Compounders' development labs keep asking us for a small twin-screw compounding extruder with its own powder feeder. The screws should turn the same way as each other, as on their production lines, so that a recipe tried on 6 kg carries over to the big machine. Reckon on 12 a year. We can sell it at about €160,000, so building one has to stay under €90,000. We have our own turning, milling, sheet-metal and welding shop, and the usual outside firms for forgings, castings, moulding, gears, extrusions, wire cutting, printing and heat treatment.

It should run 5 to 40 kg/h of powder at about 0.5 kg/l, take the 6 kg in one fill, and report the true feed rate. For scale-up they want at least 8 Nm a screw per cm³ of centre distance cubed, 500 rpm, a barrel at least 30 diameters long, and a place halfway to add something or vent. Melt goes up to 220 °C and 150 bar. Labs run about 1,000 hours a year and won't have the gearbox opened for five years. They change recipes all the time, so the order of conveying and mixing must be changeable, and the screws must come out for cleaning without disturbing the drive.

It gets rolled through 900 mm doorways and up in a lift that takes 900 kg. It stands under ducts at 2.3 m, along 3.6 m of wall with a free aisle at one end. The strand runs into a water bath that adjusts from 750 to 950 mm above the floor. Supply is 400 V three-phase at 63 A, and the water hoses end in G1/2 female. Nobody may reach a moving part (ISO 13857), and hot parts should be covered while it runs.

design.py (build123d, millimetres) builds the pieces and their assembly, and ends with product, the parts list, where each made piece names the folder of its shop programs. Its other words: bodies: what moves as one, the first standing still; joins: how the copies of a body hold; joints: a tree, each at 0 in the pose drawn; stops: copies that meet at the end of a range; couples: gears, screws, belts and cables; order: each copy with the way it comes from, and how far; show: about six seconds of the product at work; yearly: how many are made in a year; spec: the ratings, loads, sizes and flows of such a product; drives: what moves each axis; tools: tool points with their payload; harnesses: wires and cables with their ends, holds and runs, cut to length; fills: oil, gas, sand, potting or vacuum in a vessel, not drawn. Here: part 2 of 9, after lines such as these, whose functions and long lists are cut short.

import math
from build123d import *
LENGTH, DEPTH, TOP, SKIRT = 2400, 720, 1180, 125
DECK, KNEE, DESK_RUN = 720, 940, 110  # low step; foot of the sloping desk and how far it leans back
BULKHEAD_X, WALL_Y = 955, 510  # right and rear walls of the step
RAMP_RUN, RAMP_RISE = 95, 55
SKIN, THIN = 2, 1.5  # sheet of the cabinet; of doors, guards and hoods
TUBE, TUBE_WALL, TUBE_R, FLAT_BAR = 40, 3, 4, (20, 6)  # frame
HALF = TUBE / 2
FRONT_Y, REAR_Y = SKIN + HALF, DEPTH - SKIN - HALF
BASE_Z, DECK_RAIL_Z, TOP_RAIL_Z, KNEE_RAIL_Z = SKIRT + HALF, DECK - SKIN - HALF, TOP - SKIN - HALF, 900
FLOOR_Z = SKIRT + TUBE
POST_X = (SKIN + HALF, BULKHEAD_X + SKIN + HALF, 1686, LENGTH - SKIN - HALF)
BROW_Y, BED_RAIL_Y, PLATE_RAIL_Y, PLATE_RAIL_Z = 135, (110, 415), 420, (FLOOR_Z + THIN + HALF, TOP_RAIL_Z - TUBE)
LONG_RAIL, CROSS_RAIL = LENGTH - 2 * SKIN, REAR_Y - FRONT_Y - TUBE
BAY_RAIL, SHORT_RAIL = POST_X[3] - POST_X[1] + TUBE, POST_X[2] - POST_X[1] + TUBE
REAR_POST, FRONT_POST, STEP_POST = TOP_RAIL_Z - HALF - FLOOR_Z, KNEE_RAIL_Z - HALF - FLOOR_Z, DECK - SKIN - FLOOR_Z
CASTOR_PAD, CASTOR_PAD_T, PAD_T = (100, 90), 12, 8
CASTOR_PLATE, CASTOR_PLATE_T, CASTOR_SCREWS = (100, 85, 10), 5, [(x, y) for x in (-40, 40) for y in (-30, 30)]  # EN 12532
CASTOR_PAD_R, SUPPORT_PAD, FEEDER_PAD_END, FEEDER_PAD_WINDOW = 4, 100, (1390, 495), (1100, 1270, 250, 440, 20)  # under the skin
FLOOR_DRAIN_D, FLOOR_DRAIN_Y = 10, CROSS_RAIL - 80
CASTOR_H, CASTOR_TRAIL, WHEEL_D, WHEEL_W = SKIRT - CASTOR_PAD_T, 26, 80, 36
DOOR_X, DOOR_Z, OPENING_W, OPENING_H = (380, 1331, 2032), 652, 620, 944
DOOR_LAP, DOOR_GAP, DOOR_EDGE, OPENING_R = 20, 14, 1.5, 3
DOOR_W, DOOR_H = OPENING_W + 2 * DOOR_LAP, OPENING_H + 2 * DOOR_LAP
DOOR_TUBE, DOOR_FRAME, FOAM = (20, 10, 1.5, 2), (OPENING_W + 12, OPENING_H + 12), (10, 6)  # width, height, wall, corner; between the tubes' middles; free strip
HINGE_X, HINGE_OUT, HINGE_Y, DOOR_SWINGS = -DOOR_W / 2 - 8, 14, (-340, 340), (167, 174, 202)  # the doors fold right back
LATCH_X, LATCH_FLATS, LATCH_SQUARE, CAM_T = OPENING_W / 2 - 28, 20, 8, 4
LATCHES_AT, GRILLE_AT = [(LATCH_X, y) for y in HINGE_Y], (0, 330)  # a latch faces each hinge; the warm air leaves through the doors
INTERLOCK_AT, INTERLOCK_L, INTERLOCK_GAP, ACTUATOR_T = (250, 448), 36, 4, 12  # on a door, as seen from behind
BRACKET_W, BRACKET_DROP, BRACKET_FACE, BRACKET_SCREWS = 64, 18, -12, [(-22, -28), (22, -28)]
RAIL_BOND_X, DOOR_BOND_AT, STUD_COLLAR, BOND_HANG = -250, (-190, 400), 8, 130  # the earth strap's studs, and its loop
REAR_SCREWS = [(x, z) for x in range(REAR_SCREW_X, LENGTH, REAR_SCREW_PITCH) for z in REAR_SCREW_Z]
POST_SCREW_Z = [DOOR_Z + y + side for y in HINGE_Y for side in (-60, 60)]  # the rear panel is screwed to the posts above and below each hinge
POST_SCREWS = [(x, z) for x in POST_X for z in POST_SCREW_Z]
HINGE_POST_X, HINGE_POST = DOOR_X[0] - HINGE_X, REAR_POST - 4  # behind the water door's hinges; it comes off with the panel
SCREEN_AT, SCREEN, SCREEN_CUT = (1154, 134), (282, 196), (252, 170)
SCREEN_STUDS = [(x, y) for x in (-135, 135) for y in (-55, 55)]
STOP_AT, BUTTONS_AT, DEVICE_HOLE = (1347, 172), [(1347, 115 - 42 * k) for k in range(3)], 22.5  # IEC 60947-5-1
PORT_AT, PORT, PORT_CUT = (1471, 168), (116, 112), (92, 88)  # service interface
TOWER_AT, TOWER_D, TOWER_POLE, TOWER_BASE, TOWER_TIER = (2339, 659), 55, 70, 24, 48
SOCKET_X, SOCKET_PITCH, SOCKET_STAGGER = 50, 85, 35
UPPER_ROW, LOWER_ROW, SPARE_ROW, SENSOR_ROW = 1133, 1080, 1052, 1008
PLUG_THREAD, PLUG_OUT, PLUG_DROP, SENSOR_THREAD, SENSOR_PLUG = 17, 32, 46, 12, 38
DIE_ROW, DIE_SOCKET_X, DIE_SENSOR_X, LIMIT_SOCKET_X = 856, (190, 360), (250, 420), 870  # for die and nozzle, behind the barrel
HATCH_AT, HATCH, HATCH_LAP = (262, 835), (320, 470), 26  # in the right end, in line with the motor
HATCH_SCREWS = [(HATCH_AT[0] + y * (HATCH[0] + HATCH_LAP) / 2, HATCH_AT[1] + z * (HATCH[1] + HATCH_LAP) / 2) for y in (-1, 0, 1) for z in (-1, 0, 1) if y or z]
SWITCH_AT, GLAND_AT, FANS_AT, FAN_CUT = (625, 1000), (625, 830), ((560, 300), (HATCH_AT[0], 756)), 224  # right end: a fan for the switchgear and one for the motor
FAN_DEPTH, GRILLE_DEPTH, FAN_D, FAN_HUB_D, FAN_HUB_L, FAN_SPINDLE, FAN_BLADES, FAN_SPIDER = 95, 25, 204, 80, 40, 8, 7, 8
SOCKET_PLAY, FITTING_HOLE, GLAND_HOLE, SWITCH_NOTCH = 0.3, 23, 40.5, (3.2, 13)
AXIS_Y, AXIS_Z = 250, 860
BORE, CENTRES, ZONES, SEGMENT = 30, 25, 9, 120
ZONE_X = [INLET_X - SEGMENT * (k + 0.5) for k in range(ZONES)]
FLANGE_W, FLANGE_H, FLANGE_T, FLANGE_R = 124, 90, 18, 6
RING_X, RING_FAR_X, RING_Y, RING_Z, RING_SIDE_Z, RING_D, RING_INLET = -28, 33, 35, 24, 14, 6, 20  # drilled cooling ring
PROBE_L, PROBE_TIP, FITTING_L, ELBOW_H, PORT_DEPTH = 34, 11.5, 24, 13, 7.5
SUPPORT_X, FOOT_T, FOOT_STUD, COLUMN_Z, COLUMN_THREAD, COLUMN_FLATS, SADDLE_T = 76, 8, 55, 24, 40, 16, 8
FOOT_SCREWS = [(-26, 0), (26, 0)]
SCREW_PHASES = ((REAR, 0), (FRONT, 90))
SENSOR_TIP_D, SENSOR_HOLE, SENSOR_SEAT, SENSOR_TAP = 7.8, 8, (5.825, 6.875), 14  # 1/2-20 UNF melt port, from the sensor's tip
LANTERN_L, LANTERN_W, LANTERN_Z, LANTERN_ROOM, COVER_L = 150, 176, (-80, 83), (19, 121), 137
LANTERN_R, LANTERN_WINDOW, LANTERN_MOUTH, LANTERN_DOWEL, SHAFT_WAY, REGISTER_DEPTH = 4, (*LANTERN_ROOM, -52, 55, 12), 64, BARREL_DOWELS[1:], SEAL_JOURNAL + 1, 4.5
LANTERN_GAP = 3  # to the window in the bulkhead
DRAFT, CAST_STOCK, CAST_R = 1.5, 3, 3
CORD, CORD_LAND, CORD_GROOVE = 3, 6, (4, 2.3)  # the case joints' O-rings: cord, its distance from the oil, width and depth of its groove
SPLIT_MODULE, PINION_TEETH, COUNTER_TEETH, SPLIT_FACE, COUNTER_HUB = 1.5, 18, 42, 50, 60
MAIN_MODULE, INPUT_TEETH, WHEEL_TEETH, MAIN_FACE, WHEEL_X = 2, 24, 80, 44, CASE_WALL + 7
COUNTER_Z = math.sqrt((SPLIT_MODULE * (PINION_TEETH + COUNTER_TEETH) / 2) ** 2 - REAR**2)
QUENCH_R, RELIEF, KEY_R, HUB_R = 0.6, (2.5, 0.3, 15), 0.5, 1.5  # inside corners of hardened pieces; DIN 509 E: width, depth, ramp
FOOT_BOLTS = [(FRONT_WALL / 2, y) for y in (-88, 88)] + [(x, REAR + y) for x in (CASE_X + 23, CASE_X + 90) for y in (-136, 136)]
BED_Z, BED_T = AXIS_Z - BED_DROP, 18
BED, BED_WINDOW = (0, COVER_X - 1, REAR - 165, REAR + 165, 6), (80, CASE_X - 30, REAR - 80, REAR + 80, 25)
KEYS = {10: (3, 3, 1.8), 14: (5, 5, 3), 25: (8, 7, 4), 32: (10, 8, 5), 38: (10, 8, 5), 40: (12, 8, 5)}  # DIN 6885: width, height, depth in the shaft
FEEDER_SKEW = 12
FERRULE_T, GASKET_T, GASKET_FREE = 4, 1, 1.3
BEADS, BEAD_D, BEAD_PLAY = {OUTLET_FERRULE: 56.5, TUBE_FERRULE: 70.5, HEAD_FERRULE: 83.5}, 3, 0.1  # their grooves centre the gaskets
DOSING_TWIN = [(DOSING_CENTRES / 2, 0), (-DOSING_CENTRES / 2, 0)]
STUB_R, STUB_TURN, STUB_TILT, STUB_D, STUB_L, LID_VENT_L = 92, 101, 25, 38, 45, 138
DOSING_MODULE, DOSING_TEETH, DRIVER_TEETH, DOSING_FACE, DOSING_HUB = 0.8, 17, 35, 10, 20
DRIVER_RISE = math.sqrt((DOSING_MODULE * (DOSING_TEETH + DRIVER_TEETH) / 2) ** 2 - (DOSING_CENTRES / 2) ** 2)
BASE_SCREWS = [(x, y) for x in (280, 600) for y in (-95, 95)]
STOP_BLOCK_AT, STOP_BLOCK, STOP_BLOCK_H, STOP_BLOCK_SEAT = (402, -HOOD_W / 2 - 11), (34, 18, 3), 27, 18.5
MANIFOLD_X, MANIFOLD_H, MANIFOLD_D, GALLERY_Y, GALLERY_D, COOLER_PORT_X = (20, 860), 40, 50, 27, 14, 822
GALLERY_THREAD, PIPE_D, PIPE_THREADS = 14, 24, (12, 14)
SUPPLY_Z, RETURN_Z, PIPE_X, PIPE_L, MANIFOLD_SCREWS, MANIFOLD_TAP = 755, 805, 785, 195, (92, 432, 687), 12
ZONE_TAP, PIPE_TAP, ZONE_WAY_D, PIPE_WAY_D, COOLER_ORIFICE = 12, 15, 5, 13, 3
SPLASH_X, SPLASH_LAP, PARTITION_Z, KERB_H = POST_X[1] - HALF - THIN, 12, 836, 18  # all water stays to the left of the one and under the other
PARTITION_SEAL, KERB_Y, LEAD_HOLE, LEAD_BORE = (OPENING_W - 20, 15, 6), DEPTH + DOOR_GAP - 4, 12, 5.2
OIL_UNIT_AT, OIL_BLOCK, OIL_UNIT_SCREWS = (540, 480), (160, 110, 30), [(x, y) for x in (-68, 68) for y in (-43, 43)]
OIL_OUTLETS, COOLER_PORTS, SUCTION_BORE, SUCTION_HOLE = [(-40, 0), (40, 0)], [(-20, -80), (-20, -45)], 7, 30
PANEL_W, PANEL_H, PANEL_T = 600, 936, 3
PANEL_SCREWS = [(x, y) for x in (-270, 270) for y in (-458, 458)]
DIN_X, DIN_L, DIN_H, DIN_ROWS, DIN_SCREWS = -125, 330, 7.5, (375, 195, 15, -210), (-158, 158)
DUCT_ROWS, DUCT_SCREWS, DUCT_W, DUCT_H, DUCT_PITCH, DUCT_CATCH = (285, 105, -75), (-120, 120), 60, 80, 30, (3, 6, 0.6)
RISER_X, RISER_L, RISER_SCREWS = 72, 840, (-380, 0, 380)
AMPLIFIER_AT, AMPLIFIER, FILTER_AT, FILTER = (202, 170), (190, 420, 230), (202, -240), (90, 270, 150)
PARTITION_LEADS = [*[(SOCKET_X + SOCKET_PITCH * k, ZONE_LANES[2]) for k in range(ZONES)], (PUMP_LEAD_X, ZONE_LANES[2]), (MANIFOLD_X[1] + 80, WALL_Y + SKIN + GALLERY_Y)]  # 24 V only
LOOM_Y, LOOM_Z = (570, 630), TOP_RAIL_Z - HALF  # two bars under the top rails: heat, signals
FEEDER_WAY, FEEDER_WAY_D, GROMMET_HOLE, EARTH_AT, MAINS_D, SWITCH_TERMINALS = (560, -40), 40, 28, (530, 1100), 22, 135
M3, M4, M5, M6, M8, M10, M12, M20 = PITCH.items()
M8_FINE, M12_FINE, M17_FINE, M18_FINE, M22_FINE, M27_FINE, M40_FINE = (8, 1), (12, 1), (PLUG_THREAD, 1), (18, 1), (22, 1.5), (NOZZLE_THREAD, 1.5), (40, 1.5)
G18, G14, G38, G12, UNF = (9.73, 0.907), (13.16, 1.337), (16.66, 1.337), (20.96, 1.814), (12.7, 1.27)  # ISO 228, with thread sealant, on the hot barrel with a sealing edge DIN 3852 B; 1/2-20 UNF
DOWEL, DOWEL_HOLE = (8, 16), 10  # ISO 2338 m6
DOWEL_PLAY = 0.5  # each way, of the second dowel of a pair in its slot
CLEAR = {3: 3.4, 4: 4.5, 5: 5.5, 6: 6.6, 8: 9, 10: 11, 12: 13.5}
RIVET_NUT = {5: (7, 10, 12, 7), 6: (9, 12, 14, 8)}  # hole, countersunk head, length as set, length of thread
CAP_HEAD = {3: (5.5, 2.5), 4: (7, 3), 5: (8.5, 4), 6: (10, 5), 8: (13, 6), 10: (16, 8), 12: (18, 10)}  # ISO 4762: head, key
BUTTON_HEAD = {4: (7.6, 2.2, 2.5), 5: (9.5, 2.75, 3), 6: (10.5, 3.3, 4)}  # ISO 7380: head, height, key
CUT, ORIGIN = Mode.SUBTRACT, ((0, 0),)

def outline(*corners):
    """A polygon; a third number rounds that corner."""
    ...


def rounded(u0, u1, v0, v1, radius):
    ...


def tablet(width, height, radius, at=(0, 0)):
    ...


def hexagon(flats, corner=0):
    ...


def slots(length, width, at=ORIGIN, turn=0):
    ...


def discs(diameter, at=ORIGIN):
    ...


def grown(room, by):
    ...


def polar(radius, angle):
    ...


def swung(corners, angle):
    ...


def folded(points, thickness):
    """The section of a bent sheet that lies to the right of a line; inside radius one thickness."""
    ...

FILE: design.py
# ================================================================ features, used inside BuildPart
# Across X a place is (y, z), across Y it is (x, z), across Z it is (x, y).
def across(axis, level):
    return {"X": Plane.YZ.offset(level), "Y": Plane.XZ.offset(-level), "Z": Plane.XY.offset(level)}[axis]


def prism(sketch, start, end, axis="Z", mode=Mode.ADD):
    extrude(across(axis, min(start, end)) * sketch, amount=abs(end - start), dir=getattr(Axis, axis).direction, mode=mode)


def drafted(sketch, start, end, mode=Mode.ADD, angle=DRAFT):
    """A cast form along X that narrows from start to end."""
    for face in sketch.faces():
        with BuildPart(mode=Mode.PRIVATE) as form:
            prism(face, start, end, "X")
            draft(form.faces().filter_by(Axis.X, reverse=True), Plane((start, 0, 0), z_dir=(end - start, 0, 0)), angle)
        add(form.part, mode=mode)


def block(x0, x1, y0, y1, z0, z1, mode=Mode.ADD):
    with Locations(((x0 + x1) / 2, (y0 + y1) / 2, (z0 + z1) / 2)):
        Box(abs(x1 - x0), abs(y1 - y0), abs(z1 - z0), mode=mode)


def rod(diameter, start, end, axis="Z", at=ORIGIN, mode=Mode.ADD):
    middle = (start + end) / 2
    with Locations(*[{"X": (middle, u, v), "Y": (u, middle, v), "Z": (u, v, middle)}[axis] for u, v in at]):
        Cylinder(diameter / 2, abs(end - start), rotation={"X": (0, 90, 0), "Y": (90, 0, 0), "Z": (0, 0, 0)}[axis], mode=mode)


def hole(diameter, start, end, axis="Z", at=ORIGIN):
    rod(diameter, start, end, axis, at, CUT)


def core_size(thread):
    return {M12: 10.2, G38: 15.25, G12: 19, UNF: 11.5}.get(thread, round(thread[0] - thread[1], 1))


def tapped(thread, mouth, end, axis="Z", at=ORIGIN, spare=3):
    """A blind thread, drilled some pitches deeper."""
    hole(thread[0], mouth, end, axis, at)
    hole(core_size(thread), end, end + math.copysign(spare * thread[1], end - mouth), axis, at)


def countersunk(diameter, mouth, end, axis="Z", at=ORIGIN):
    """A cone of 45 degrees that narrows to the diameter at its end."""
    depth, inward = abs(end - mouth), getattr(Axis, axis).direction * (end - mouth)
    with Locations(*[Plane(across(axis, mouth).from_local_coords(place), z_dir=inward) for place in at]):
        Cone(diameter / 2 + depth, diameter / 2, depth, align=(Align.CENTER, Align.CENTER, Align.MIN), mode=CUT)


def bored(diameter, mouth, end, axis="Z", at=ORIGIN, lead=1):
    """A seat with its lead-in."""
    hole(diameter, mouth, end, axis, at)
    countersunk(diameter - 0.4, mouth, mouth + math.copysign(lead + 0.2, end - mouth), axis, at)


def rivet_nut_holes(size, mouth, end, axis="Z", at=ORIGIN):
    body, head, *_ = RIVET_NUT[size]
    bored(body, mouth, end, axis, at, (head - body) / 2)


def dowel_holes(face, way, at):
    hole(DOWEL[0], face, face + way * DOWEL_HOLE, "X", at)
    hole(DOWEL[0] - 0.2, face, face + way * (DOWEL_HOLE + 1), "X", at)


def dowel_slot(diameter, pair):
    """At the second dowel, and in line with the first."""
    (u0, v0), (u1, v1) = pair
    return slots(diameter + 2 * DOWEL_PLAY, diameter, pair[1:], math.degrees(math.atan2(v1 - v0, u1 - u0)))


def hole_and_slot(diameter, mouth, end, axis, pair, through=None):
    """The piece that slips over a pair of dowels: the hole places it, and the slot keeps it from turning."""
    hole(diameter, mouth, through or end, axis, pair[:1])
    prism(dowel_slot(diameter, pair), mouth, end, axis, CUT)
    hole(diameter - 0.2, mouth, through or end + math.copysign(1, end - mouth), axis, pair)


def undercut(diameter, shoulder, way, size):
    """A run-out for the threading tool, on a shaft along Z."""
    width, depth = size
    turned((diameter - 2 * depth, shoulder), (diameter + 0.2, shoulder), (diameter + 0.2, shoulder + way * width), (diameter - 2 * depth, shoulder + way * width), mode=CUT)


def round_corners(part, radius, *corners):
    """Fillets the circular edges about Z; each corner is (diameter, z)."""
    fillet([edge for edge in part.edges().filter_by(GeomType.CIRCLE) if any(math.dist((2 * edge.radius, edge.arc_center.Z), at) < 0.05 for at in corners)], radius)


def foot_edges(part, level, outer):
    """Where the floors at a level meet the walls round them (outer), or the bosses and ribs that stand on them."""
    floors = part.faces().filter_by(Plane.YZ).filter_by_position(Axis.X, level - 0.1, level + 0.1)
    return [edge for floor in floors for wire in ([floor.outer_wire()] if outer else floor.inner_wires()) for edge in wire.edges()]


def relief_line(diameter, shoulder, way):
    """From the top of its ramp, along its floor and up the shoulder."""
    width, depth, ramp = RELIEF
    run_out, floor, over = depth / math.tan(math.radians(ramp)), diameter - 2 * depth, diameter + 4 * depth
    return (over, shoulder + way * (width + 2 * run_out)), (floor, shoulder + way * (width - run_out)), (floor, shoulder), (over, shoulder)


def reliefs(part, *shoulders):
    """Room for the grinding wheel's edge; each shoulder is the seat's diameter, its z, and the way to the seat."""
    lines = [relief_line(*each) for each in shoulders]
    for corners in lines:
        turned(*corners, mode=CUT)
    round_corners(part, QUENCH_R, *[corners[2] for corners in lines])


def counterbored(size, mouth, end, axis="Z", at=ORIGIN):
    """A clearance hole whose cap screw lies 1 under the face."""
    hole(CLEAR[size], mouth, end, axis, at)
    hole(CAP_HEAD[size][0] + 2, mouth, mouth + math.copysign(size + 1, end - mouth), axis, at)


def turned(*profile, mode=Mode.ADD):
    """A closed profile of (diameter, z) about Z; a third number rounds that corner."""
    revolve(Plane.XZ * outline(*[(diameter / 2, *rest) for diameter, *rest in profile]), Axis.Z, mode=mode)


def shaft(start, *steps, lead=0.5):
    """A stepped shaft along Z with chamfered ends; each step is (diameter, where it ends)."""
    starts = [start + lead] + [end for _, end in steps[:-1]]
    corners = [corner for (diameter, end), begin in zip(steps, starts) for corner in ((diameter, begin), (diameter, end))]
    last, end = steps[-1]
    turned((0, start), (steps[0][0] - 2 * lead, start), *corners[:-1], (last, end - lead), (last - 2 * lead, end), (0, end))


def gear_shaft(start, *steps, lead=0.6):
    """A stepped shaft along Z with a lead-in on each step that stands over its neighbour."""
    sizes, corners = [0, *[diameter for diameter, _ in steps], 0], [(0, start)]
    for before, (diameter, end), after in zip(sizes, steps, sizes[2:]):
        begin = corners[-1][1]
        corners += [(diameter - 2 * lead, begin), (diameter, begin + lead)] if diameter > before + 2 * lead else [(diameter, begin)]
        corners += [(diameter, end - lead), (diameter - 2 * lead, end)] if diameter > after + 2 * lead else [(diameter, end)]
    turned(*corners, (0, steps[-1][1]))


def key_seat(diameter, middle, length):
    """A closed keyway on the +X side of a shaft along Z."""
    with BuildPart(mode=Mode.PRIVATE) as cutter:
        fitted_key(diameter, middle, length)
        fillet(cutter.faces().sort_by(Axis.X)[0].edges(), KEY_R)
    add(cutter.part, mode=CUT)


def fitted_key(diameter, middle, length):
    width, height, depth = KEYS[diameter]
    prism(slots(length, width, [(0, middle)], 90), diameter / 2 - depth, diameter / 2 - depth + height, "X")


def keyway(diameter, turn=0, corner=0.25):
    """The corners of a hub's keyway."""
    width, height, depth = KEYS[diameter]
    reach = diameter / 2 + height - depth + corner + 0.05
    return swung(((0, -width / 2), (reach, -width / 2, corner), (reach, width / 2, corner), (0, width / 2)), turn)


def keyed_bore(diameter, start, end, turn=0):
    for mouth, far in ((start, end), (end, start)):
        bored(diameter, mouth, far, lead=0.5)
    prism(outline(*keyway(diameter, turn)), start, end, mode=CUT)


def bead(flange, joint, mode=Mode.ADD):
    """A gasket's bead about a joint's plane, or the groove for it."""
    if flange in BEADS:
        size = BEAD_D - BEAD_PLAY * (mode != CUT)
        revolve(Plane.XZ * slots(size + GASKET_T, size, [(BEADS[flange] / 2, joint)], 90), Axis.Z, mode=mode)


def pin_holes(diameter, mouth, end, at):
    """Reamed along Z, and drilled a little deeper."""
    hole(diameter, mouth, end, at=at)
    hole(diameter - 0.2, mouth, end + math.copysign(1, end - mouth), at=at)


def ferrule(flange, neck, face, way, length):
    """A clamp ferrule about Z, solid, from its joint face toward way."""
    turned((0, face), (flange, face), (flange, face + way * 3), (flange - 6, face + way * FERRULE_T), (neck, face + way * FERRULE_T),
           (neck, face + way * length), (0, face + way * length))
    bead(flange, face - way * GASKET_T / 2, CUT)


def sensor_port(x, tip, side=1):
    """1/2-20 UNF with a 45 degree seat, from above (1) or below (-1)."""
    mouth, seat, at = side * FLANGE_H / 2, side * (tip + SENSOR_SEAT[1]), [(x, 0)]
    hole(SENSOR_HOLE, 0, mouth, at=at)
    countersunk(SENSOR_TIP_D, seat, side * (tip + SENSOR_SEAT[0]), at=at)
    hole(core_size(UNF), seat, mouth, at=at)
    hole(UNF[0], side * (tip + SENSOR_TAP), mouth, at=at)


# ================================================================ frames of reference
DESK = Plane((0, 0, KNEE), x_dir=(1, 0, 0), z_dir=(0, KNEE - TOP, DESK_RUN))
FEEDER = Pos(ZONE_X[0], AXIS_Y) * Rot(Z=FEEDER_SKEW)
STUB = Rot(Z=STUB_TURN) * Pos(STUB_R, 0, 0) * Rot(Y=STUB_TILT)
UP, DOWN, RIGHT, LEFT = Location(), Rot(X=180), Plane.YZ.location, Plane.YZ.location * Rot(X=180)
FORE, BACK = Plane.XZ.location, Plane((0, 0, 0), x_dir=(-1, 0, 0), z_dir=(0, 1, 0)).location
SOCKETS_X = [SOCKET_X + SOCKET_PITCH * (ZONES - 1 - k) for k in range(ZONES)]
FEEDER_HOLES = [tuple((FEEDER * Pos(x, y)).position)[:2] for x, y in (*BASE_SCREWS, STOP_BLOCK_AT)]
GROMMET_AT = tuple((FEEDER * Pos(*FEEDER_WAY)).position)[:2]


def meshing(teeth, turn, toward, mate):
    """The turn of a gear of mate teeth that lies in the direction toward, seen from one turned by turn."""
    return (toward + 180 - (180 - teeth * (toward - turn)) / mate) % (360 / mate)


# A counter gear's keyway is cut off its tooth, so that the same gear, turned over, times both outputs.
COUNTER_TURNS = [meshing(PINION_TEETH, turn, math.degrees(math.atan2(COUNTER_Z, -y)), COUNTER_TEETH) for y, turn in SCREW_PHASES]
COUNTER_TURN, KEYWAY_TURN = sum(COUNTER_TURNS) / 2, (COUNTER_TURNS[1] - COUNTER_TURNS[0]) / 2
INPUT_TURN = meshing(WHEEL_TEETH, 0, -90, INPUT_TEETH)
# The second dosing gear goes in four teeth on, which sets its screw a quarter turn from the first.
DOSING_GEAR_TURNS = [meshing(DRIVER_TEETH, 0, math.degrees(math.atan2(-DRIVER_RISE, y)), DOSING_TEETH) + 360 / DOSING_TEETH * skip for (y, _), skip in zip(DOSING_TWIN, (0, 4))]


# ================================================================ standard parts
def make_cap_screw(size, length):
    head, key = CAP_HEAD[size]
    with BuildPart() as part:
        shaft(-length, (size, 0), (head, size))
        prism(hexagon(key), 0.45 * size, size, mode=CUT)
    return part.part


def make_button_screw(size, length):
    head, height, key = BUTTON_HEAD[size]
    with BuildPart() as part:
        turned((0, -length), (size - 1, -length), (size, 0.5 - length), (size, 0), (head, 0), (head, 0.15 * height), (0.8 * head, 0.65 * height), (0.45 * head, height), (0, height))
        prism(hexagon(key), 0.4 * height, height, mode=CUT)
    return part.part


def make_set_screw(size, length):
    with BuildPart() as part:
        shaft(-length, (size, 0), lead=0.1 * size)
        prism(hexagon(size / 2), -0.4 * length, 0, mode=CUT)
    return part.part


def make_nut(size, flats, height):
    with BuildPart() as part:
        prism(hexagon(flats), 0, height)
        hole(size, 0, height)
    return part.part


def make_rivet_nut(size):
    body, head, length, thread = RIVET_NUT[size]
    with BuildPart() as part:
        turned((0, 0), (head, 0), (body, (body - head) / 2), (body, -length), (0, -length))  # setting also raises a bulb behind the wall
        hole(size, -length, 0)
        hole(size + 0.8, thread - length, 0)
    return part.part


def make_dowel(diameter, length):
    with BuildPart() as part:
        shaft(0, (diameter + 0.015, length))
    return part.part


def make_key(diameter, length):
    with BuildPart() as part:
        fitted_key(diameter, 0, length)
        chamfer(part.faces().filter_by(Axis.X).edges(), KEY_R)
    return part.part


def make_ring(bore, outside, width, play=0.0):
    """A bush, washer, tube or bearing ring; a small seal has no lip"""
    with BuildPart() as part:
        rod(outside, 0, width)
        hole(bore + play, 0, width)
    return part.part


def make_needle_bearing(bore, outside, width):
    return make_ring(bore, outside, width, 0.04)


def make_lip_seal(bore, outside, width):
    """Its open side is toward +Z."""
    wall = (outside - bore) / 4
    with BuildPart() as part:
        turned((bore + 0.6, 0), (outside, 0), (outside, width), (outside - wall, width), (outside - wall, 0.3 * width), (bore + 1.5 * wall, 0.3 * width),
               (bore + 1.5 * wall, width), (bore + 0.6, width), (bore, 0.85 * width), (bore, 0.55 * width))
    return part.part


def make_cord_ring(room):
    """An O-ring as it lies round a room, its underside on the groove's floor."""
    path = grown(room, CORD_LAND).wire().moved(Pos(0, 0, CORD / 2))
    with BuildPart() as part:
        with BuildSketch(Plane(path @ 0, z_dir=path % 0)):
            Circle(CORD / 2)
        sweep(path=path)
    return part.part


def make_gasket(bore, outside):
    """At its free thickness, about the joint's plane."""
    with BuildPart() as part:
        rod(outside, -GASKET_FREE / 2, GASKET_FREE / 2)
        hole(bore, -GASKET_FREE / 2, GASKET_FREE / 2)
        bead(outside, 0)
    return part.part


def bearing_bore(diameter, width):
    """Its chamfers clear the radius at the shaft's shoulder."""
    for mouth in (0, width):
        bored(diameter, mouth, width - mouth, lead=QUENCH_R)


def make_inner_ring(bore, outside, width):
    with BuildPart() as part:
        rod(bore + 0.32 * (outside - bore), 0, width)
        bearing_bore(bore, width)
    return part.part


def make_outer_ring(bore, outside, width):
    """With its rolling elements, which stand back from the faces."""
    race, land = bore + 0.32 * (outside - bore) + 0.1, outside - 0.3 * (outside - bore)
    with BuildPart() as part:
        turned((race, 0.3), (land, 0.3), (land, 0), (outside, 0), (outside, width), (land, width), (land, width - 0.3), (race, width - 0.3))
    return part.part


def make_ball_inner_ring(bore, outside, width):
    """The balls run in its groove, and so hold the outer ring."""
    with BuildPart() as part:
        add(make_inner_ring(bore, outside, width))
        prism(discs(outside) - discs(bore + 0.2 * (outside - bore)), width / 4, 3 * width / 4, mode=CUT)
    return part.part


def make_ball_outer_ring(bore, outside, width):
    with BuildPart() as part:
        add(make_outer_ring(bore, outside, width))
        prism(discs(outside) - discs(bore + 0.2 * (outside - bore) + 0.1), width / 4 + 0.05, 3 * width / 4 - 0.05)
    return part.part


def make_screw_plug(thread, length, head):
    """DIN 908."""
    with BuildPart() as part:
        shaft(-length, (thread[0], 0), (head, 3))
        prism(hexagon(round(thread[0] / 2)), -2, 3, mode=CUT)
    return part.part


# ================================================================ frame
def make_frame_tube(length, holes=()):
    """Square tube along X; holes take rivet nuts in its rear wall."""
    with BuildPart() as part:
        prism(tablet(TUBE, TUBE, TUBE_R), 0, length, "X")
        prism(tablet(TUBE - 2 * TUBE_WALL, TUBE - 2 * TUBE_WALL, TUBE_R - TUBE_WALL), 0, length, "X", CUT)
        if holes:
            rivet_nut_holes(6, HALF, 0, "Y", holes)
    return part.part


def make_rear_rail(height):
    return make_frame_tube(LONG_RAIL, [(x - SKIN, z - height) for x, z in REAR_SCREWS if abs(z - height) < HALF])


def make_rear_post():
    return make_frame_tube(REAR_POST, [(z - FLOOR_Z, 0) for z in POST_SCREW_Z])


def make_rear_top_rail():
    """The interlocks' brackets hang under it."""
    with BuildPart() as part:
        add(make_rear_rail(TOP_RAIL_Z))
        rivet_nut_holes(6, -HALF, 0, at=[(door - INTERLOCK_AT[0] + x - SKIN, DEPTH + z - REAR_Y) for door in DOOR_X for x, z in BRACKET_SCREWS])
    return part.part


def make_plate_rail(height):
    holes = [(DOOR_X[2] - x - (LENGTH - SKIN - SHORT_RAIL), DOOR_Z + y - height) for x, y in PANEL_SCREWS]
    return make_frame_tube(SHORT_RAIL, [(x, z) for x, z in holes if abs(z) < HALF])


def make_flat_bar(length, holes=()):
    with BuildPart() as part:
        block(0, length, -FLAT_BAR[0] / 2, FLAT_BAR[0] / 2, -FLAT_BAR[1], 0)
        if holes:
            hole(M5[0], -FLAT_BAR[1], 0, at=[(x, 0) for x in holes])
    return part.part


def make_castor_pad():
    with BuildPart() as part:
        prism(tablet(*CASTOR_PAD, CASTOR_PAD_R), -CASTOR_PAD_T, 0)
        hole(M8[0], -CASTOR_PAD_T, 0, at=CASTOR_SCREWS)
    return part.part


def bed_outline():
    return rounded(*BED) - rounded(*BED_WINDOW)


def make_bed_plate():
    """It is faced and tapped in the welded frame."""
    with BuildPart() as part:
        prism(bed_outline(), -BED_T, 0)
        hole(M12[0], -BED_T, 0, at=FOOT_BOLTS)
    return part.part


def make_support_pad():
    with BuildPart() as part:
        block(POST_X[0] + HALF - SUPPORT_X, SUPPORT_PAD / 2, -SUPPORT_PAD / 2, SUPPORT_PAD / 2, -PAD_T, 0)
        hole(M6[0], -PAD_T, 0, at=FOOT_SCREWS)
    return part.part


def make_feeder_pad():
    with BuildPart() as part:
        block(POST_X[1] + HALF, FEEDER_PAD_END[0], BROW_Y + HALF, FEEDER_PAD_END[1], -PAD_T, 0)
        prism(rounded(*FEEDER_PAD_WINDOW), -PAD_T, 0, mode=CUT)
        hole(M6[0], -PAD_T, 0, at=FEEDER_HOLES)
        hole(FEEDER_WAY_D, -PAD_T, 0, at=[GROMMET_AT])
    return part.part


# ================================================================ skin, about the cabinet's front left corner on the floor
def desk_inside():
    """The room behind the front panel, across X."""
    lean = math.atan2(DESK_RUN, TOP - KNEE)
    knee, brow = KNEE - SKIN * math.tan(lean / 2), DESK_RUN + SKIN * math.tan(math.pi / 4 - lean / 2)
    return outline((SKIN, SKIRT), (DEPTH - SKIN, SKIRT), (DEPTH - SKIN, TOP - SKIN), (brow, TOP - SKIN, SKIN), (SKIN, knee, SKIN))


def make_front_panel():
    """Front, desk and top in one sheet."""
    with BuildPart() as part:
        prism(folded([(0, SKIRT), (0, KNEE), (DESK_RUN, TOP), (DEPTH, TOP)], SKIN), 0, LENGTH, "X")
        prism(outline((0, DECK), (BULKHEAD_X - RAMP_RUN, DECK), (BULKHEAD_X, DECK + RAMP_RISE), (BULKHEAD_X, TOP), (0, TOP)), 0, DEPTH, "Y", CUT)
        with BuildSketch(DESK):
            with Locations(SCREEN_AT):
                Rectangle(*SCREEN_CUT)
                with Locations(*SCREEN_STUDS):
                    Circle(CLEAR[4] / 2)
            with Locations(PORT_AT):
                Rectangle(*PORT_CUT)
            with Locations(STOP_AT, *BUTTONS_AT):
                Circle(DEVICE_HOLE / 2)
        extrude(amount=-SKIN, mode=CUT)
        hole(CLEAR[6], TOP - SKIN, TOP, at=FEEDER_HOLES)
        hole(DEVICE_HOLE, TOP - SKIN, TOP, at=[TOWER_AT])
        hole(GROMMET_HOLE, TOP - SKIN, TOP, at=[GROMMET_AT])
    return part.part


def make_deck():
    """The low step, the socket wall behind it and the wall's top."""
    wall = (WALL_Y, WALL_Y + SKIN, "Y")
    with BuildPart() as part:
        prism(folded([(SKIN, DECK), (WALL_Y, DECK), (WALL_Y, TOP), (DEPTH, TOP)], SKIN), 0, BULKHEAD_X, "X")
        hole(PLUG_THREAD + SOCKET_PLAY, *wall, [(x, UPPER_ROW) for x in SOCKETS_X] + [(x + SOCKET_STAGGER, LOWER_ROW) for x in SOCKETS_X] + [(x, DIE_ROW) for x in DIE_SOCKET_X])
        hole(SENSOR_THREAD + SOCKET_PLAY, *wall, [(x, z) for x in SOCKETS_X for z in (SENSOR_ROW, SPARE_ROW)] + [(x, DIE_ROW) for x in (*DIE_SENSOR_X, LIMIT_SOCKET_X)])
        hole(FITTING_HOLE, *wall, [(x, z) for x in SOCKETS_X for z in (SUPPLY_Z, RETURN_Z)])
        hole(CLEAR[6], *wall, [(x, z) for x in MANIFOLD_SCREWS for z in (SUPPLY_Z, RETURN_Z)])
        hole(CLEAR[6], DECK - SKIN, DECK, at=[(SUPPORT_X + x, AXIS_Y + y) for x, y in FOOT_SCREWS])
    return part.part


def make_bulkhead():
    """The step's right wall with the ramp at its foot."""
    lift = SKIN * RAMP_RUN / math.hypot(RAMP_RUN, RAMP_RISE)
    toe, window = BULKHEAD_X - RAMP_RUN + lift * RAMP_RUN / RAMP_RISE, LANTERN_W + 2 * LANTERN_GAP
    with BuildPart() as part:
        prism(folded([(toe, DECK + lift), (BULKHEAD_X, DECK + RAMP_RISE), (BULKHEAD_X, TOP - SKIN)], SKIN), SKIN, WALL_Y, "Y")
        prism(desk_inside(), 0, LENGTH, "X", Mode.INTERSECT)
        prism(outline((toe - 1, WALL_Y - 4), (toe + 12, WALL_Y), (toe - 1, WALL_Y)), DECK, DECK + 20, mode=CUT)  # clears the deck's bend
        prism(rounded(AXIS_Y - window / 2, AXIS_Y + window / 2, DECK, AXIS_Z + LANTERN_Z[1] + LANTERN_GAP, LANTERN_R), BULKHEAD_X - 1, BULKHEAD_X + SKIN, "X", CUT)
        with Locations(Plane((BULKHEAD_X, AXIS_Y, DECK + RAMP_RISE), x_dir=(0, 1, 0), z_dir=(-RAMP_RISE, 0, RAMP_RUN))):
            Box(window, 4 * SKIN, 4 * SKIN, mode=CUT)  # the window runs through the bend
    return part.part


def make_left_panel():
    back, top, wall, deck = DEPTH - SKIN, TOP - SKIN, WALL_Y + SKIN, DECK - SKIN
    with BuildPart() as part:
        prism(outline((SKIN, SKIRT), (back, SKIRT), (back, top), (wall, top, SKIN), (wall, deck, 2 * SKIN), (SKIN, deck)), 0, SKIN, "X")
    return part.part


def switch_key(play=0):
    """IEC 60947-5-1: the notch that keeps a rotary switch from turning in its hole."""
    width, reach = SWITCH_NOTCH
    return rounded(play - width / 2, width / 2 - play, 0, reach - play, 0.3)


def make_right_panel():
    with BuildPart() as part:
        prism(desk_inside(), 0, SKIN, "X")
        y, z = FANS_AT[0]
        block(0, SKIN, y - FAN_CUT / 2, y + FAN_CUT / 2, z - FAN_CUT / 2, z + FAN_CUT / 2, CUT)
        prism(tablet(*HATCH, 10, HATCH_AT), 0, SKIN, "X", CUT)
        rivet_nut_holes(5, SKIN, 0, "X", HATCH_SCREWS)
        hole(DEVICE_HOLE, 0, SKIN, "X", [SWITCH_AT])
        prism(Pos(*SWITCH_AT) * switch_key(), 0, SKIN, "X", CUT)
        hole(GLAND_HOLE, 0, SKIN, "X", [GLAND_AT])
    return part.part


def make_rear_panel():
    with BuildPart() as part:
        block(0, LENGTH, -SKIN, 0, SKIRT, TOP - SKIN)
        for x in DOOR_X:
            prism(tablet(OPENING_W, OPENING_H, OPENING_R, (x, DOOR_Z)), -SKIN, 0, "Y", CUT)
        hole(CLEAR[6], -SKIN, 0, "Y", REAR_SCREWS + POST_SCREWS)
        hole(PIPE_D + 2, -SKIN, 0, "Y", [(PIPE_X, SUPPLY_Z), (PIPE_X, RETURN_Z)])
    return part.part


def make_floor():
    with BuildPart() as part:
        block(0, LONG_RAIL, 0, CROSS_RAIL, 0, THIN)
        hole(FLOOR_DRAIN_D, 0, THIN, at=[(DOOR_X[0], FLOOR_DRAIN_Y)])
    return part.part


def make_splash_sheet():
    """The wet bay's right wall, from the floor up to bulkhead and partition."""
    front, back, foot, rail, ramp = SKIN + TUBE, REAR_Y - HALF + SPLASH_LAP, FLOOR_Z + THIN, DECK_RAIL_Z - HALF, DECK + RAMP_RISE - 2 * THIN
    with BuildPart() as part:
        prism(outline((front - SPLASH_LAP, foot), (back, foot), (back, PARTITION_Z - THIN), (WALL_Y + SKIN, PARTITION_Z - THIN), (WALL_Y + SKIN, ramp),
                      (front, ramp), (front, rail), (front - SPLASH_LAP, rail)), 0, THIN, "X")
        for diameter, places in ((CLEAR[6], OIL_UNIT_SCREWS), (FITTING_HOLE, OIL_OUTLETS), (SUCTION_HOLE, ORIGIN)):
            hole(diameter, 0, THIN, "X", [(OIL_UNIT_AT[0] + y, OIL_UNIT_AT[1] + z) for y, z in places])
    return part.part


def make_partition():
    """The wet bay's roof. The zones' switchgear lies above it, in the fans' air; its tongue reaches into the doorway and carries the seal against the door."""
    back, posts, tongue = DEPTH - SKIN, REAR_Y - HALF - 0.5, PARTITION_SEAL[0] / 2
    with BuildPart() as part:
        block(SKIN, SPLASH_X + THIN, WALL_Y + SKIN, back, -THIN, 0)
        for x in (POST_X[0], HINGE_POST_X):
            block(x - HALF - 0.5, x + HALF + 0.5, posts, back, -THIN, 0, CUT)
        prism(folded([(back, 0), (KERB_Y, 0), (KERB_Y, -KERB_H)], THIN), DOOR_X[0] - tongue, DOOR_X[0] + tongue, "X")
        hole(LEAD_HOLE, -THIN, 0, at=PARTITION_LEADS)
    return part.part


def make_partition_seal():
    """At its free thickness; the shut door presses it by a third."""
    length, width, thickness = PARTITION_SEAL
    with BuildPart() as part:
        block(-length / 2, length / 2, 0, thickness, 0, width)
    return part.part


def make_hatch():
    """It carries the motor's fan, and is screwed over the opening through which the drive comes out."""
    y, z = FANS_AT[1]
    with BuildPart() as part:
        prism(tablet(*[size + 2 * HATCH_LAP for size in HATCH], 6, HATCH_AT), 0, SKIN, "X")
        block(0, SKIN, y - FAN_CUT / 2, y + FAN_CUT / 2, z - FAN_CUT / 2, z + FAN_CUT / 2, CUT)
        hole(CLEAR[5], 0, SKIN, "X", HATCH_SCREWS)
    return part.part


# ================================================================ doors: z is out of the rear panel
def latch_section(diameter, flats):
    return discs(diameter) & tablet(flats, flats, 1)


def make_door():
    face, edge = DOOR_GAP + THIN, DOOR_EDGE
    width, height = DOOR_W / 2, DOOR_H / 2
    with BuildPart() as part:
        prism(folded([(-width, edge), (-width, face), (width, face), (width, edge)], THIN), 2 * THIN - height, height - 2 * THIN, "Y")
        prism(folded([(-height, edge), (-height, face), (height, face), (height, edge)], THIN), 2 * THIN - width, width - 2 * THIN, "X")
        for at in LATCHES_AT:
            prism(Pos(*at) * latch_section(DEVICE_HOLE, LATCH_FLATS + SOCKET_PLAY), DOOR_GAP, face, mode=CUT)
        with Locations((*GRILLE_AT, face)):
            Box(FAN_CUT, FAN_CUT, 2 * THIN, mode=CUT)
        hole(CLEAR[4], DOOR_GAP, face, at=[INTERLOCK_AT])
    return part.part


def make_door_tube(length):
    """Four of them stiffen a door and carry its gasket."""
    width, height, wall, corner = DOOR_TUBE
    with BuildPart() as part:
        prism(tablet(width, height, corner) - tablet(width - 2 * wall, height - 2 * wall, corner - wall), -length / 2, length / 2, "X")
    return part.part


def make_door_gasket():
    """At its free height; the shut door presses it by a third."""
    (width, height), seat = FOAM, DOOR_GAP - DOOR_TUBE[1]
    with BuildPart() as part:
        prism(tablet(*[size + width for size in DOOR_FRAME], 3 + width) - tablet(*[size - width for size in DOOR_FRAME], 3), seat - height, seat)
    return part.part


def make_hinge_pin():
    """The fixed half of a weld-on lift-off hinge, about Y."""
    with BuildPart() as part:
        rod(14, -40, 0, "Y")
        block(-5, 5, -40, 0, -HINGE_OUT, 0)
        rod(7.9, 0, 25, "Y")
    return part.part


def make_hinge_socket():
    with BuildPart() as part:
        rod(14, 0, 40, "Y")
        block(0, -DOOR_W / 2 - HINGE_X, 0, 40, -8, -2)
        hole(8, 0, 27, "Y")
    return part.part


def make_latch_housing():
    with BuildPart() as part:
        turned((0, 0), (28, 0), (26, 4), (0, 4))
        prism(latch_section(M22_FINE[0], LATCH_FLATS), -16, 0)
        hole(14, -16, 4)
    return part.part


def make_latch_spindle():
    """A square for the key outside, and one for the cam inside."""
    shoulder = -DOOR_GAP - THIN - SKIN
    with BuildPart() as part:
        rod(13.9, shoulder, -2)
        prism(tablet(LATCH_SQUARE, LATCH_SQUARE, 1), shoulder - CAM_T + 0.5, 4)
        hole(M6[0], shoulder - CAM_T, -7)
    return part.part


def make_latch_cam():
    """Its ramps draw the door onto the gasket."""
    with BuildPart() as part:
        prism(rounded(-10, 38, -9, 9, 6), -CAM_T, 0)
        for side in (-1, 1):
            prism(outline((side * 2, 0), (side * 9, 0), (side * 9, -3)), 14, 38, "X", CUT)
        prism(tablet(LATCH_SQUARE + 0.1, LATCH_SQUARE + 0.1, 1), -CAM_T, 0, mode=CUT)
    return part.part

def make_interlock_bracket():
    """About the sensor's axis; its flange lies under the top rail."""
    rise, side = LOOM_Z - DOOR_Z - INTERLOCK_AT[1], BRACKET_W / 2
    with BuildPart() as part:
        prism(folded([(-BRACKET_DROP, BRACKET_FACE), (rise, BRACKET_FACE), (rise, -TUBE)], SKIN), -side, side, "X")
        hole(M18_FINE[0] + 0.5, BRACKET_FACE - SKIN, BRACKET_FACE)
        hole(CLEAR[6], rise - SKIN, rise, "Y", BRACKET_SCREWS)
    return part.part


def make_interlock_sensor():
    with BuildPart() as part:
        shaft(-INTERLOCK_L, (M18_FINE[0], 0), lead=1)
    return part.part


def make_interlock_magnet():
    with BuildPart() as part:
        shaft(-ACTUATOR_T, (25, 0), lead=1)
        hole(4, -10, 0)
    return part.part


# ================================================================ castors: z from the floor
def make_castor_plate():
    with BuildPart() as part:
        shaft(CASTOR_H - 22, (19.9, CASTOR_H - 10), (66, CASTOR_H))
        prism(tablet(*CASTOR_PLATE), CASTOR_H - CASTOR_PLATE_T, CASTOR_H)
        hole(CLEAR[8], CASTOR_H - CASTOR_PLATE_T, CASTOR_H, at=CASTOR_SCREWS)
    return part.part


def make_castor_fork():
    crown, axle, inside = CASTOR_H - 10, WHEEL_D / 2, WHEEL_W / 2 + 5
    with BuildPart() as part:
        turned((20, crown - 16), (72, crown - 16), (72, crown, 6), (20, crown))
        cheek = outline((-24, crown - 15), (-CASTOR_TRAIL - 14, axle - 12, 10), (-CASTOR_TRAIL + 12, axle - 12, 10), (24, crown - 28), (24, crown - 15))
        for side in (-1, 1):
            prism(cheek, side * inside, side * (inside + 3), "X")
            rod(16, side * (inside + 3), side * (inside + 8), "X", [(-CASTOR_TRAIL, axle)])
        rod(11.9, -inside, inside, "X", [(-CASTOR_TRAIL, axle)])
    return part.part


def make_brake_fork():
    """Its pedal locks wheel and swivel."""
    pedal = CASTOR_H - 20
    with BuildPart() as part:
        add(make_castor_fork())
        prism(folded([(-69, pedal - 9), (-52, pedal), (-30, pedal)], 3), -16, 16, "X")
    return part.part


def make_castor_wheel():
    side, hub = WHEEL_W / 2, WHEEL_W / 2 + 4.7
    with BuildPart() as part:
        turned((12, -hub), (26, -hub), (30, -10), (58, -10), (62, -side), (WHEEL_D, -side, 6), (WHEEL_D, side, 6), (62, side), (58, 10), (30, 10), (26, hub), (12, hub))
    return part.part


# ================================================================ controls and sockets: z is out of the panel
def screen_front():
    return tablet(SCREEN[0] - 32, SCREEN[1] - 20, 2, (0, 7))


def screen_window():
    return tablet(218, 136, 1)


def make_screen_case():
    with BuildPart() as part:
        prism(tablet(*SCREEN, 4), 0, 6)
        prism(tablet(SCREEN_CUT[0] - 1, SCREEN_CUT[1] - 1, 2), -50, 0)
        rod(4, -10, 0, at=SCREEN_STUDS)
        prism(screen_front(), 4, 6, mode=CUT)
    return part.part


def make_screen_bezel():
    with BuildPart() as part:
        prism(screen_front(), 4, 6)
        prism(screen_window(), 4, 6, mode=CUT)
    return part.part


def make_screen_glass():
    with BuildPart() as part:
        prism(screen_window(), 4, 5.5)
    return part.part


def make_button_body(collar, height):
    with BuildPart() as part:
        turned((0, -45), (20, -45), (20, -16), (22, -16), (22, 0), (collar, 0), (collar, 2), (30, 3), (28, height), (18, height), (18, -8), (0, -8))
    return part.part


def make_button_cap():
    with BuildPart() as part:
        turned((0, -4), (17.9, -4), (17.9, 12, 2), (0, 12))
    return part.part


def make_stop_mushroom():
    with BuildPart() as part:
        turned((0, -4), (17.9, -4), (17.9, 18), (44, 18), (44, 28, 5), (20, 32), (0, 32))
    return part.part


def snap_body(width, height, depth, sheet=SKIN):
    """The part of a panel unit that passes its cut-out, with two barbs behind the sheet."""
    block(0.2 - width / 2, width / 2 - 0.2, 0.2 - height / 2, height / 2 - 0.2, -depth, 0)
    for side in (-1, 1):
        prism(outline((side * (width / 2 - 1), -sheet), (side * (width / 2 + 0.6), -sheet), (side * (width / 2 - 1), -sheet - 8)), -15, 15, "Y")


def make_service_port():
    with BuildPart() as part:
        prism(tablet(*PORT, 4), 0, 7)
        prism(tablet(PORT[0] - 16, PORT[1] - 14, 2), 3, 7, mode=CUT)
        snap_body(*PORT_CUT, 28)
    return part.part


def make_service_lid():
    with BuildPart() as part:
        prism(tablet(PORT[0] - 17, PORT[1] - 15, 2), 3, 8)
        block(-46, 32, -4, -1, 8, 9.5)
        rod(11, 8, 11, at=[(42, -2.5)])
    return part.part


def make_tower_stand():
    with BuildPart() as part:
        top = TOWER_POLE + TOWER_BASE
        turned((12, -12), (22, -12), (22, 0), (68, 0), (68, 9, 3), (22, 14), (22, TOWER_POLE - 4), (TOWER_D, TOWER_POLE, 3), (TOWER_D, top), (0, top), (0, 0), (12, 0))
    return part.part


def make_tower_tier():
    with BuildPart() as part:
        shaft(0, (TOWER_D, TOWER_TIER), lead=1)
    return part.part


def make_panel_socket(thread):
    with BuildPart() as part:
        shaft(-18, (thread, 0), (thread + 6, 3), (thread, 12))
        hole(thread - 5, 3, 12)
    return part.part


def make_heater_plug():
    """An angled plug whose cable leaves downward."""
    with BuildPart() as part:
        shaft(4, (22, 18), (16, PLUG_OUT), lead=1.5)
        hole(PLUG_THREAD, 4, 12)
        rod(20, 18 - PLUG_DROP, 9, "Y", [(0, PLUG_OUT)])
        rod(15, -PLUG_DROP, 18 - PLUG_DROP, "Y", [(0, PLUG_OUT)])
        hole(14, 5, 9, "Y", [(0, PLUG_OUT)])
    return part.part


def make_plug_cap():
    with BuildPart() as part:
        rod(20, 9, 17, "Y", [(0, PLUG_OUT)])
        fillet(part.edges().sort_by(Axis.Y)[-1], 3)
        rod(14, 5, 9, "Y", [(0, PLUG_OUT)])
    return part.part


def make_socket_cap(thread):
    with BuildPart() as part:
        shaft(4, (thread + 5, 20), lead=1.5)
        hole(thread, 4, 12)
    return part.part


def make_sensor_plug():
    with BuildPart() as part:
        shaft(4, (16, 18), (13, SENSOR_PLUG - 8), (9, SENSOR_PLUG))
        hole(SENSOR_THREAD, 4, 12)
    return part.part


# ================================================================ switchgear
def make_switch_front():
    with BuildPart() as part:
        prism(tablet(66, 66, 6), 0, 10)
        rod(22, -14, 0)
        prism(switch_key(0.15), 0.2 - SKIN, 0)
        hole(12, -6, 10)
    return part.part


def make_switch_knob():
    with BuildPart() as part:
        shaft(-6, (11.9, 10.2), (48, 16))
        prism(slots(56, 14), 16, 34)
    return part.part


def make_switch_block():
    with BuildPart() as part:
        prism(tablet(70, 84, 4), -SWITCH_TERMINALS - 12, -SKIN)
        hole(22, -16, -SKIN)
    return part.part


def make_mains_gland():
    with BuildPart() as part:
        turned((0, -12), (40, -12), (40, 0), (44, 0), (44, 32, 6), (0, 32))
        prism(hexagon(46), 0, 6)
        hole(MAINS_D, -12, 32)
    return part.part


def make_grommet(seat, bore, sheet):
    with BuildPart() as part:
        turned((bore, -sheet - 3), (seat - 1, -sheet - 3), (seat + 3, -sheet), (seat, -sheet), (seat, 0), (seat + 6, 0), (seat + 6, 3), (bore, 3))
    return part.part


def make_earth_stud():
    """The wire's ring lies on the collar, under a toothed washer DIN 6797 and the nut."""
    washer, nut = STUD_COLLAR + 1.5, STUD_COLLAR + 2.2
    with BuildPart() as part:
        shaft(0, (14, STUD_COLLAR), (6, STUD_COLLAR + 10))
        rod(11, washer, nut)
        hole(1.6, washer, nut, at=[polar(5.5, turn) for turn in range(0, 360, 36)])
        prism(hexagon(10), nut, nut + 5)
    return part.part


def make_vent(depth, sheet=SKIN):
    """A louvred filter."""
    with BuildPart() as part:
        prism(tablet(FAN_CUT + 27, FAN_CUT + 27, 6), 0, 7)
        snap_body(FAN_CUT, FAN_CUT, depth, sheet)
        hole(FAN_CUT - 12, -depth, 2)
        prism(slots(FAN_CUT - 15, 6, [(0, 13 * k) for k in range(-8, 9)]), 2, 7, mode=CUT)
    return part.part


def make_fan_housing():
    """A spider across its inner end carries the rotor."""
    with BuildPart() as part:
        add(make_vent(FAN_DEPTH))
        for turn in (45, 135):
            prism(slots(FAN_CUT, FAN_SPIDER, turn=turn), -FAN_DEPTH, FAN_SPIDER - FAN_DEPTH)
        shaft(-FAN_DEPTH, (FAN_HUB_D, FAN_SPIDER - FAN_DEPTH), (FAN_SPINDLE, FAN_HUB_L - FAN_DEPTH))
    return part.part


def make_fan_rotor():
    with BuildPart() as blade:
        prism(slots(55, 2, [(0, FAN_HUB_L / 2)], 35), FAN_HUB_D / 4, FAN_D / 2, "X")
        rod(FAN_D, 0, FAN_HUB_L, mode=Mode.INTERSECT)
    with BuildPart() as part:
        shaft(0.1, (2 * FAN_SPINDLE, 2), (FAN_HUB_D, FAN_HUB_L))
        with PolarLocations(0, FAN_BLADES):
            add(blade.part)
        hole(FAN_SPINDLE + 0.1, 0, FAN_HUB_L - FAN_SPIDER + 1)
    return part.part


def lug_holes(size, at=(0, 0)):
    return [(at[0] + x * (size[0] / 2 - 20), at[1] + y * (size[1] / 2 + 10)) for x in (-1, 1) for y in (-1, 1)]


RAIL_HOLES = [(DIN_X + x, y) for y in DIN_ROWS for x in DIN_SCREWS]
DUCT_HOLES = [(DIN_X + x, y) for y in DUCT_ROWS for x in DUCT_SCREWS] + [(RISER_X, y) for y in RISER_SCREWS]
UNIT_HOLES = lug_holes(AMPLIFIER, AMPLIFIER_AT) + lug_holes(FILTER, FILTER_AT)
PLATE_HOLES = RAIL_HOLES + DUCT_HOLES + UNIT_HOLES


def make_electrical_plate():
    with BuildPart() as part:
        prism(tablet(PANEL_W, PANEL_H, 4), -PANEL_T, 0)
        hole(CLEAR[6], -PANEL_T, 0, at=PANEL_SCREWS)
        rivet_nut_holes(5, 0, -PANEL_T, at=PLATE_HOLES)
    return part.part


def make_din_rail(length, screws=()):
    """EN 60715, 35 x 7.5."""
    half = [(13.5, 0), (13.5, DIN_H - 1), (17.5, DIN_H - 1), (17.5, DIN_H), (12.5, DIN_H), (12.5, 1)]
    with BuildPart() as part:
        prism(outline(*half, *[(-y, z) for y, z in reversed(half)]), -length / 2, length / 2, "X")
        if screws:
            hole(CLEAR[5], 0, 1, at=[(x, 0) for x in screws])
    return part.part


def make_duct(length, screws, gaps, wall):
    """The fingers of one wall are broken out where thick bundles leave."""
    (catch, lip, barb), side, windows = DUCT_CATCH, DUCT_W / 2, range((DUCT_PITCH - length) // 2, length // 2, DUCT_PITCH)
    with BuildPart() as part:
        block(-length / 2, length / 2, -side, side, 0, DUCT_H)
        block(-length / 2, length / 2, 2 - side, side - 2, 2, DUCT_H, CUT)
        with Locations(*[(x, 0, DUCT_H / 2 + 5) for x in windows]):
            Box(DUCT_PITCH - 8, DUCT_W, DUCT_H, mode=CUT)
        for way in (-1, 1):
            block(-length / 2, length / 2, way * side, way * (side - barb), DUCT_H - lip, DUCT_H - catch, CUT)
        for x in gaps:
            block(x - DUCT_PITCH, x + DUCT_PITCH, 0, wall * side, 5, DUCT_H, CUT)
        hole(CLEAR[5], 0, 2, at=[(x, 0) for x in screws])
    return part.part


def make_duct_cover(length):
    (catch, lip, barb), side = DUCT_CATCH, DUCT_W / 2 + 0.1
    half = [(side, 0), (side, -catch), (side - barb, -catch), (side, -lip), (side + 1.2, -lip), (side + 1.2, 1.5)]
    with BuildPart() as part:
        prism(outline(*half, *[(-y, z) for y, z in reversed(half)]), -length / 2, length / 2, "X")
    return part.part


def make_module(width, height, depth, poles, toggle=False):
    """A unit that snaps onto the rail, with a row of terminal screws above and below, and a toggle or a window on its face."""
    shoulder, side = 0.65 * depth, width / 2 - 3
    half = [(17.6, 0), (17.6, -1), (16.9, -1), (17.6, -4), (height / 2, -4), (height / 2, shoulder), (height / 2 - 18, shoulder), (height / 2 - 18, depth)]
    with BuildPart() as part:
        prism(outline(*half, *[(-y, z) for y, z in reversed(half)]), -width / 2, width / 2, "X")
        with Locations((0, 0, shoulder)), GridLocations(width / poles, height - 18, poles, 2):
            Box(0.6 * width / poles, 8, 10, mode=CUT)
        block(-side, side, -9, 9, depth - 1, depth, CUT)
        if toggle:
            prism(outline((-4, depth - 1), (6, depth - 1), (10, depth + 8), (6, depth + 10)), 1 - side, side - 1, "X")
    return part.part


def make_plate_unit(size):
    """The servo amplifier or the line filter, on its mounting lugs."""
    width, height, depth = size
    with BuildPart() as part:
        prism(tablet(width, height + 40, 4), 0, 2)
        prism(tablet(width, height, 4), 2, depth)
        hole(CLEAR[5], 0, 2, at=lug_holes(size))
    return part.part


def make_amplifier():
    """Air rises between the fins at its back; the keypad is in front."""
    width, height, depth = AMPLIFIER
    with BuildPart() as part:
        add(make_plate_unit(AMPLIFIER))
        with Locations((0, 0, 28)), GridLocations(10, 0, width // 10 - 1, 1):
            Box(7, height, 44, mode=CUT)
        prism(tablet(70, 32, 2, (0, height / 2 - 60)), depth - 2, depth, mode=CUT)
        with Locations((0, height / 2 - 115, depth)), GridLocations(24, 20, 3, 3):
            Box(18, 14, 2)
    return part.part


# ================================================================ cooling water
ZONE_PORTS = [(x, 0) for x in SOCKETS_X]


def manifold_ports(valves):
    """Each has a thread, its mouth and end, the hole that leads on to the gallery, and its places."""
    back = MANIFOLD_D
    return [(G14, 0, ZONE_TAP, ZONE_WAY_D, ZONE_PORTS), (G12, back, back - PIPE_TAP, PIPE_WAY_D, [(PIPE_X, 0)]),
            (G18, back, back - PORT_DEPTH, COOLER_ORIFICE if valves else RING_D, [(COOLER_PORT_X, 0)])]  # it meters the oil cooler's water
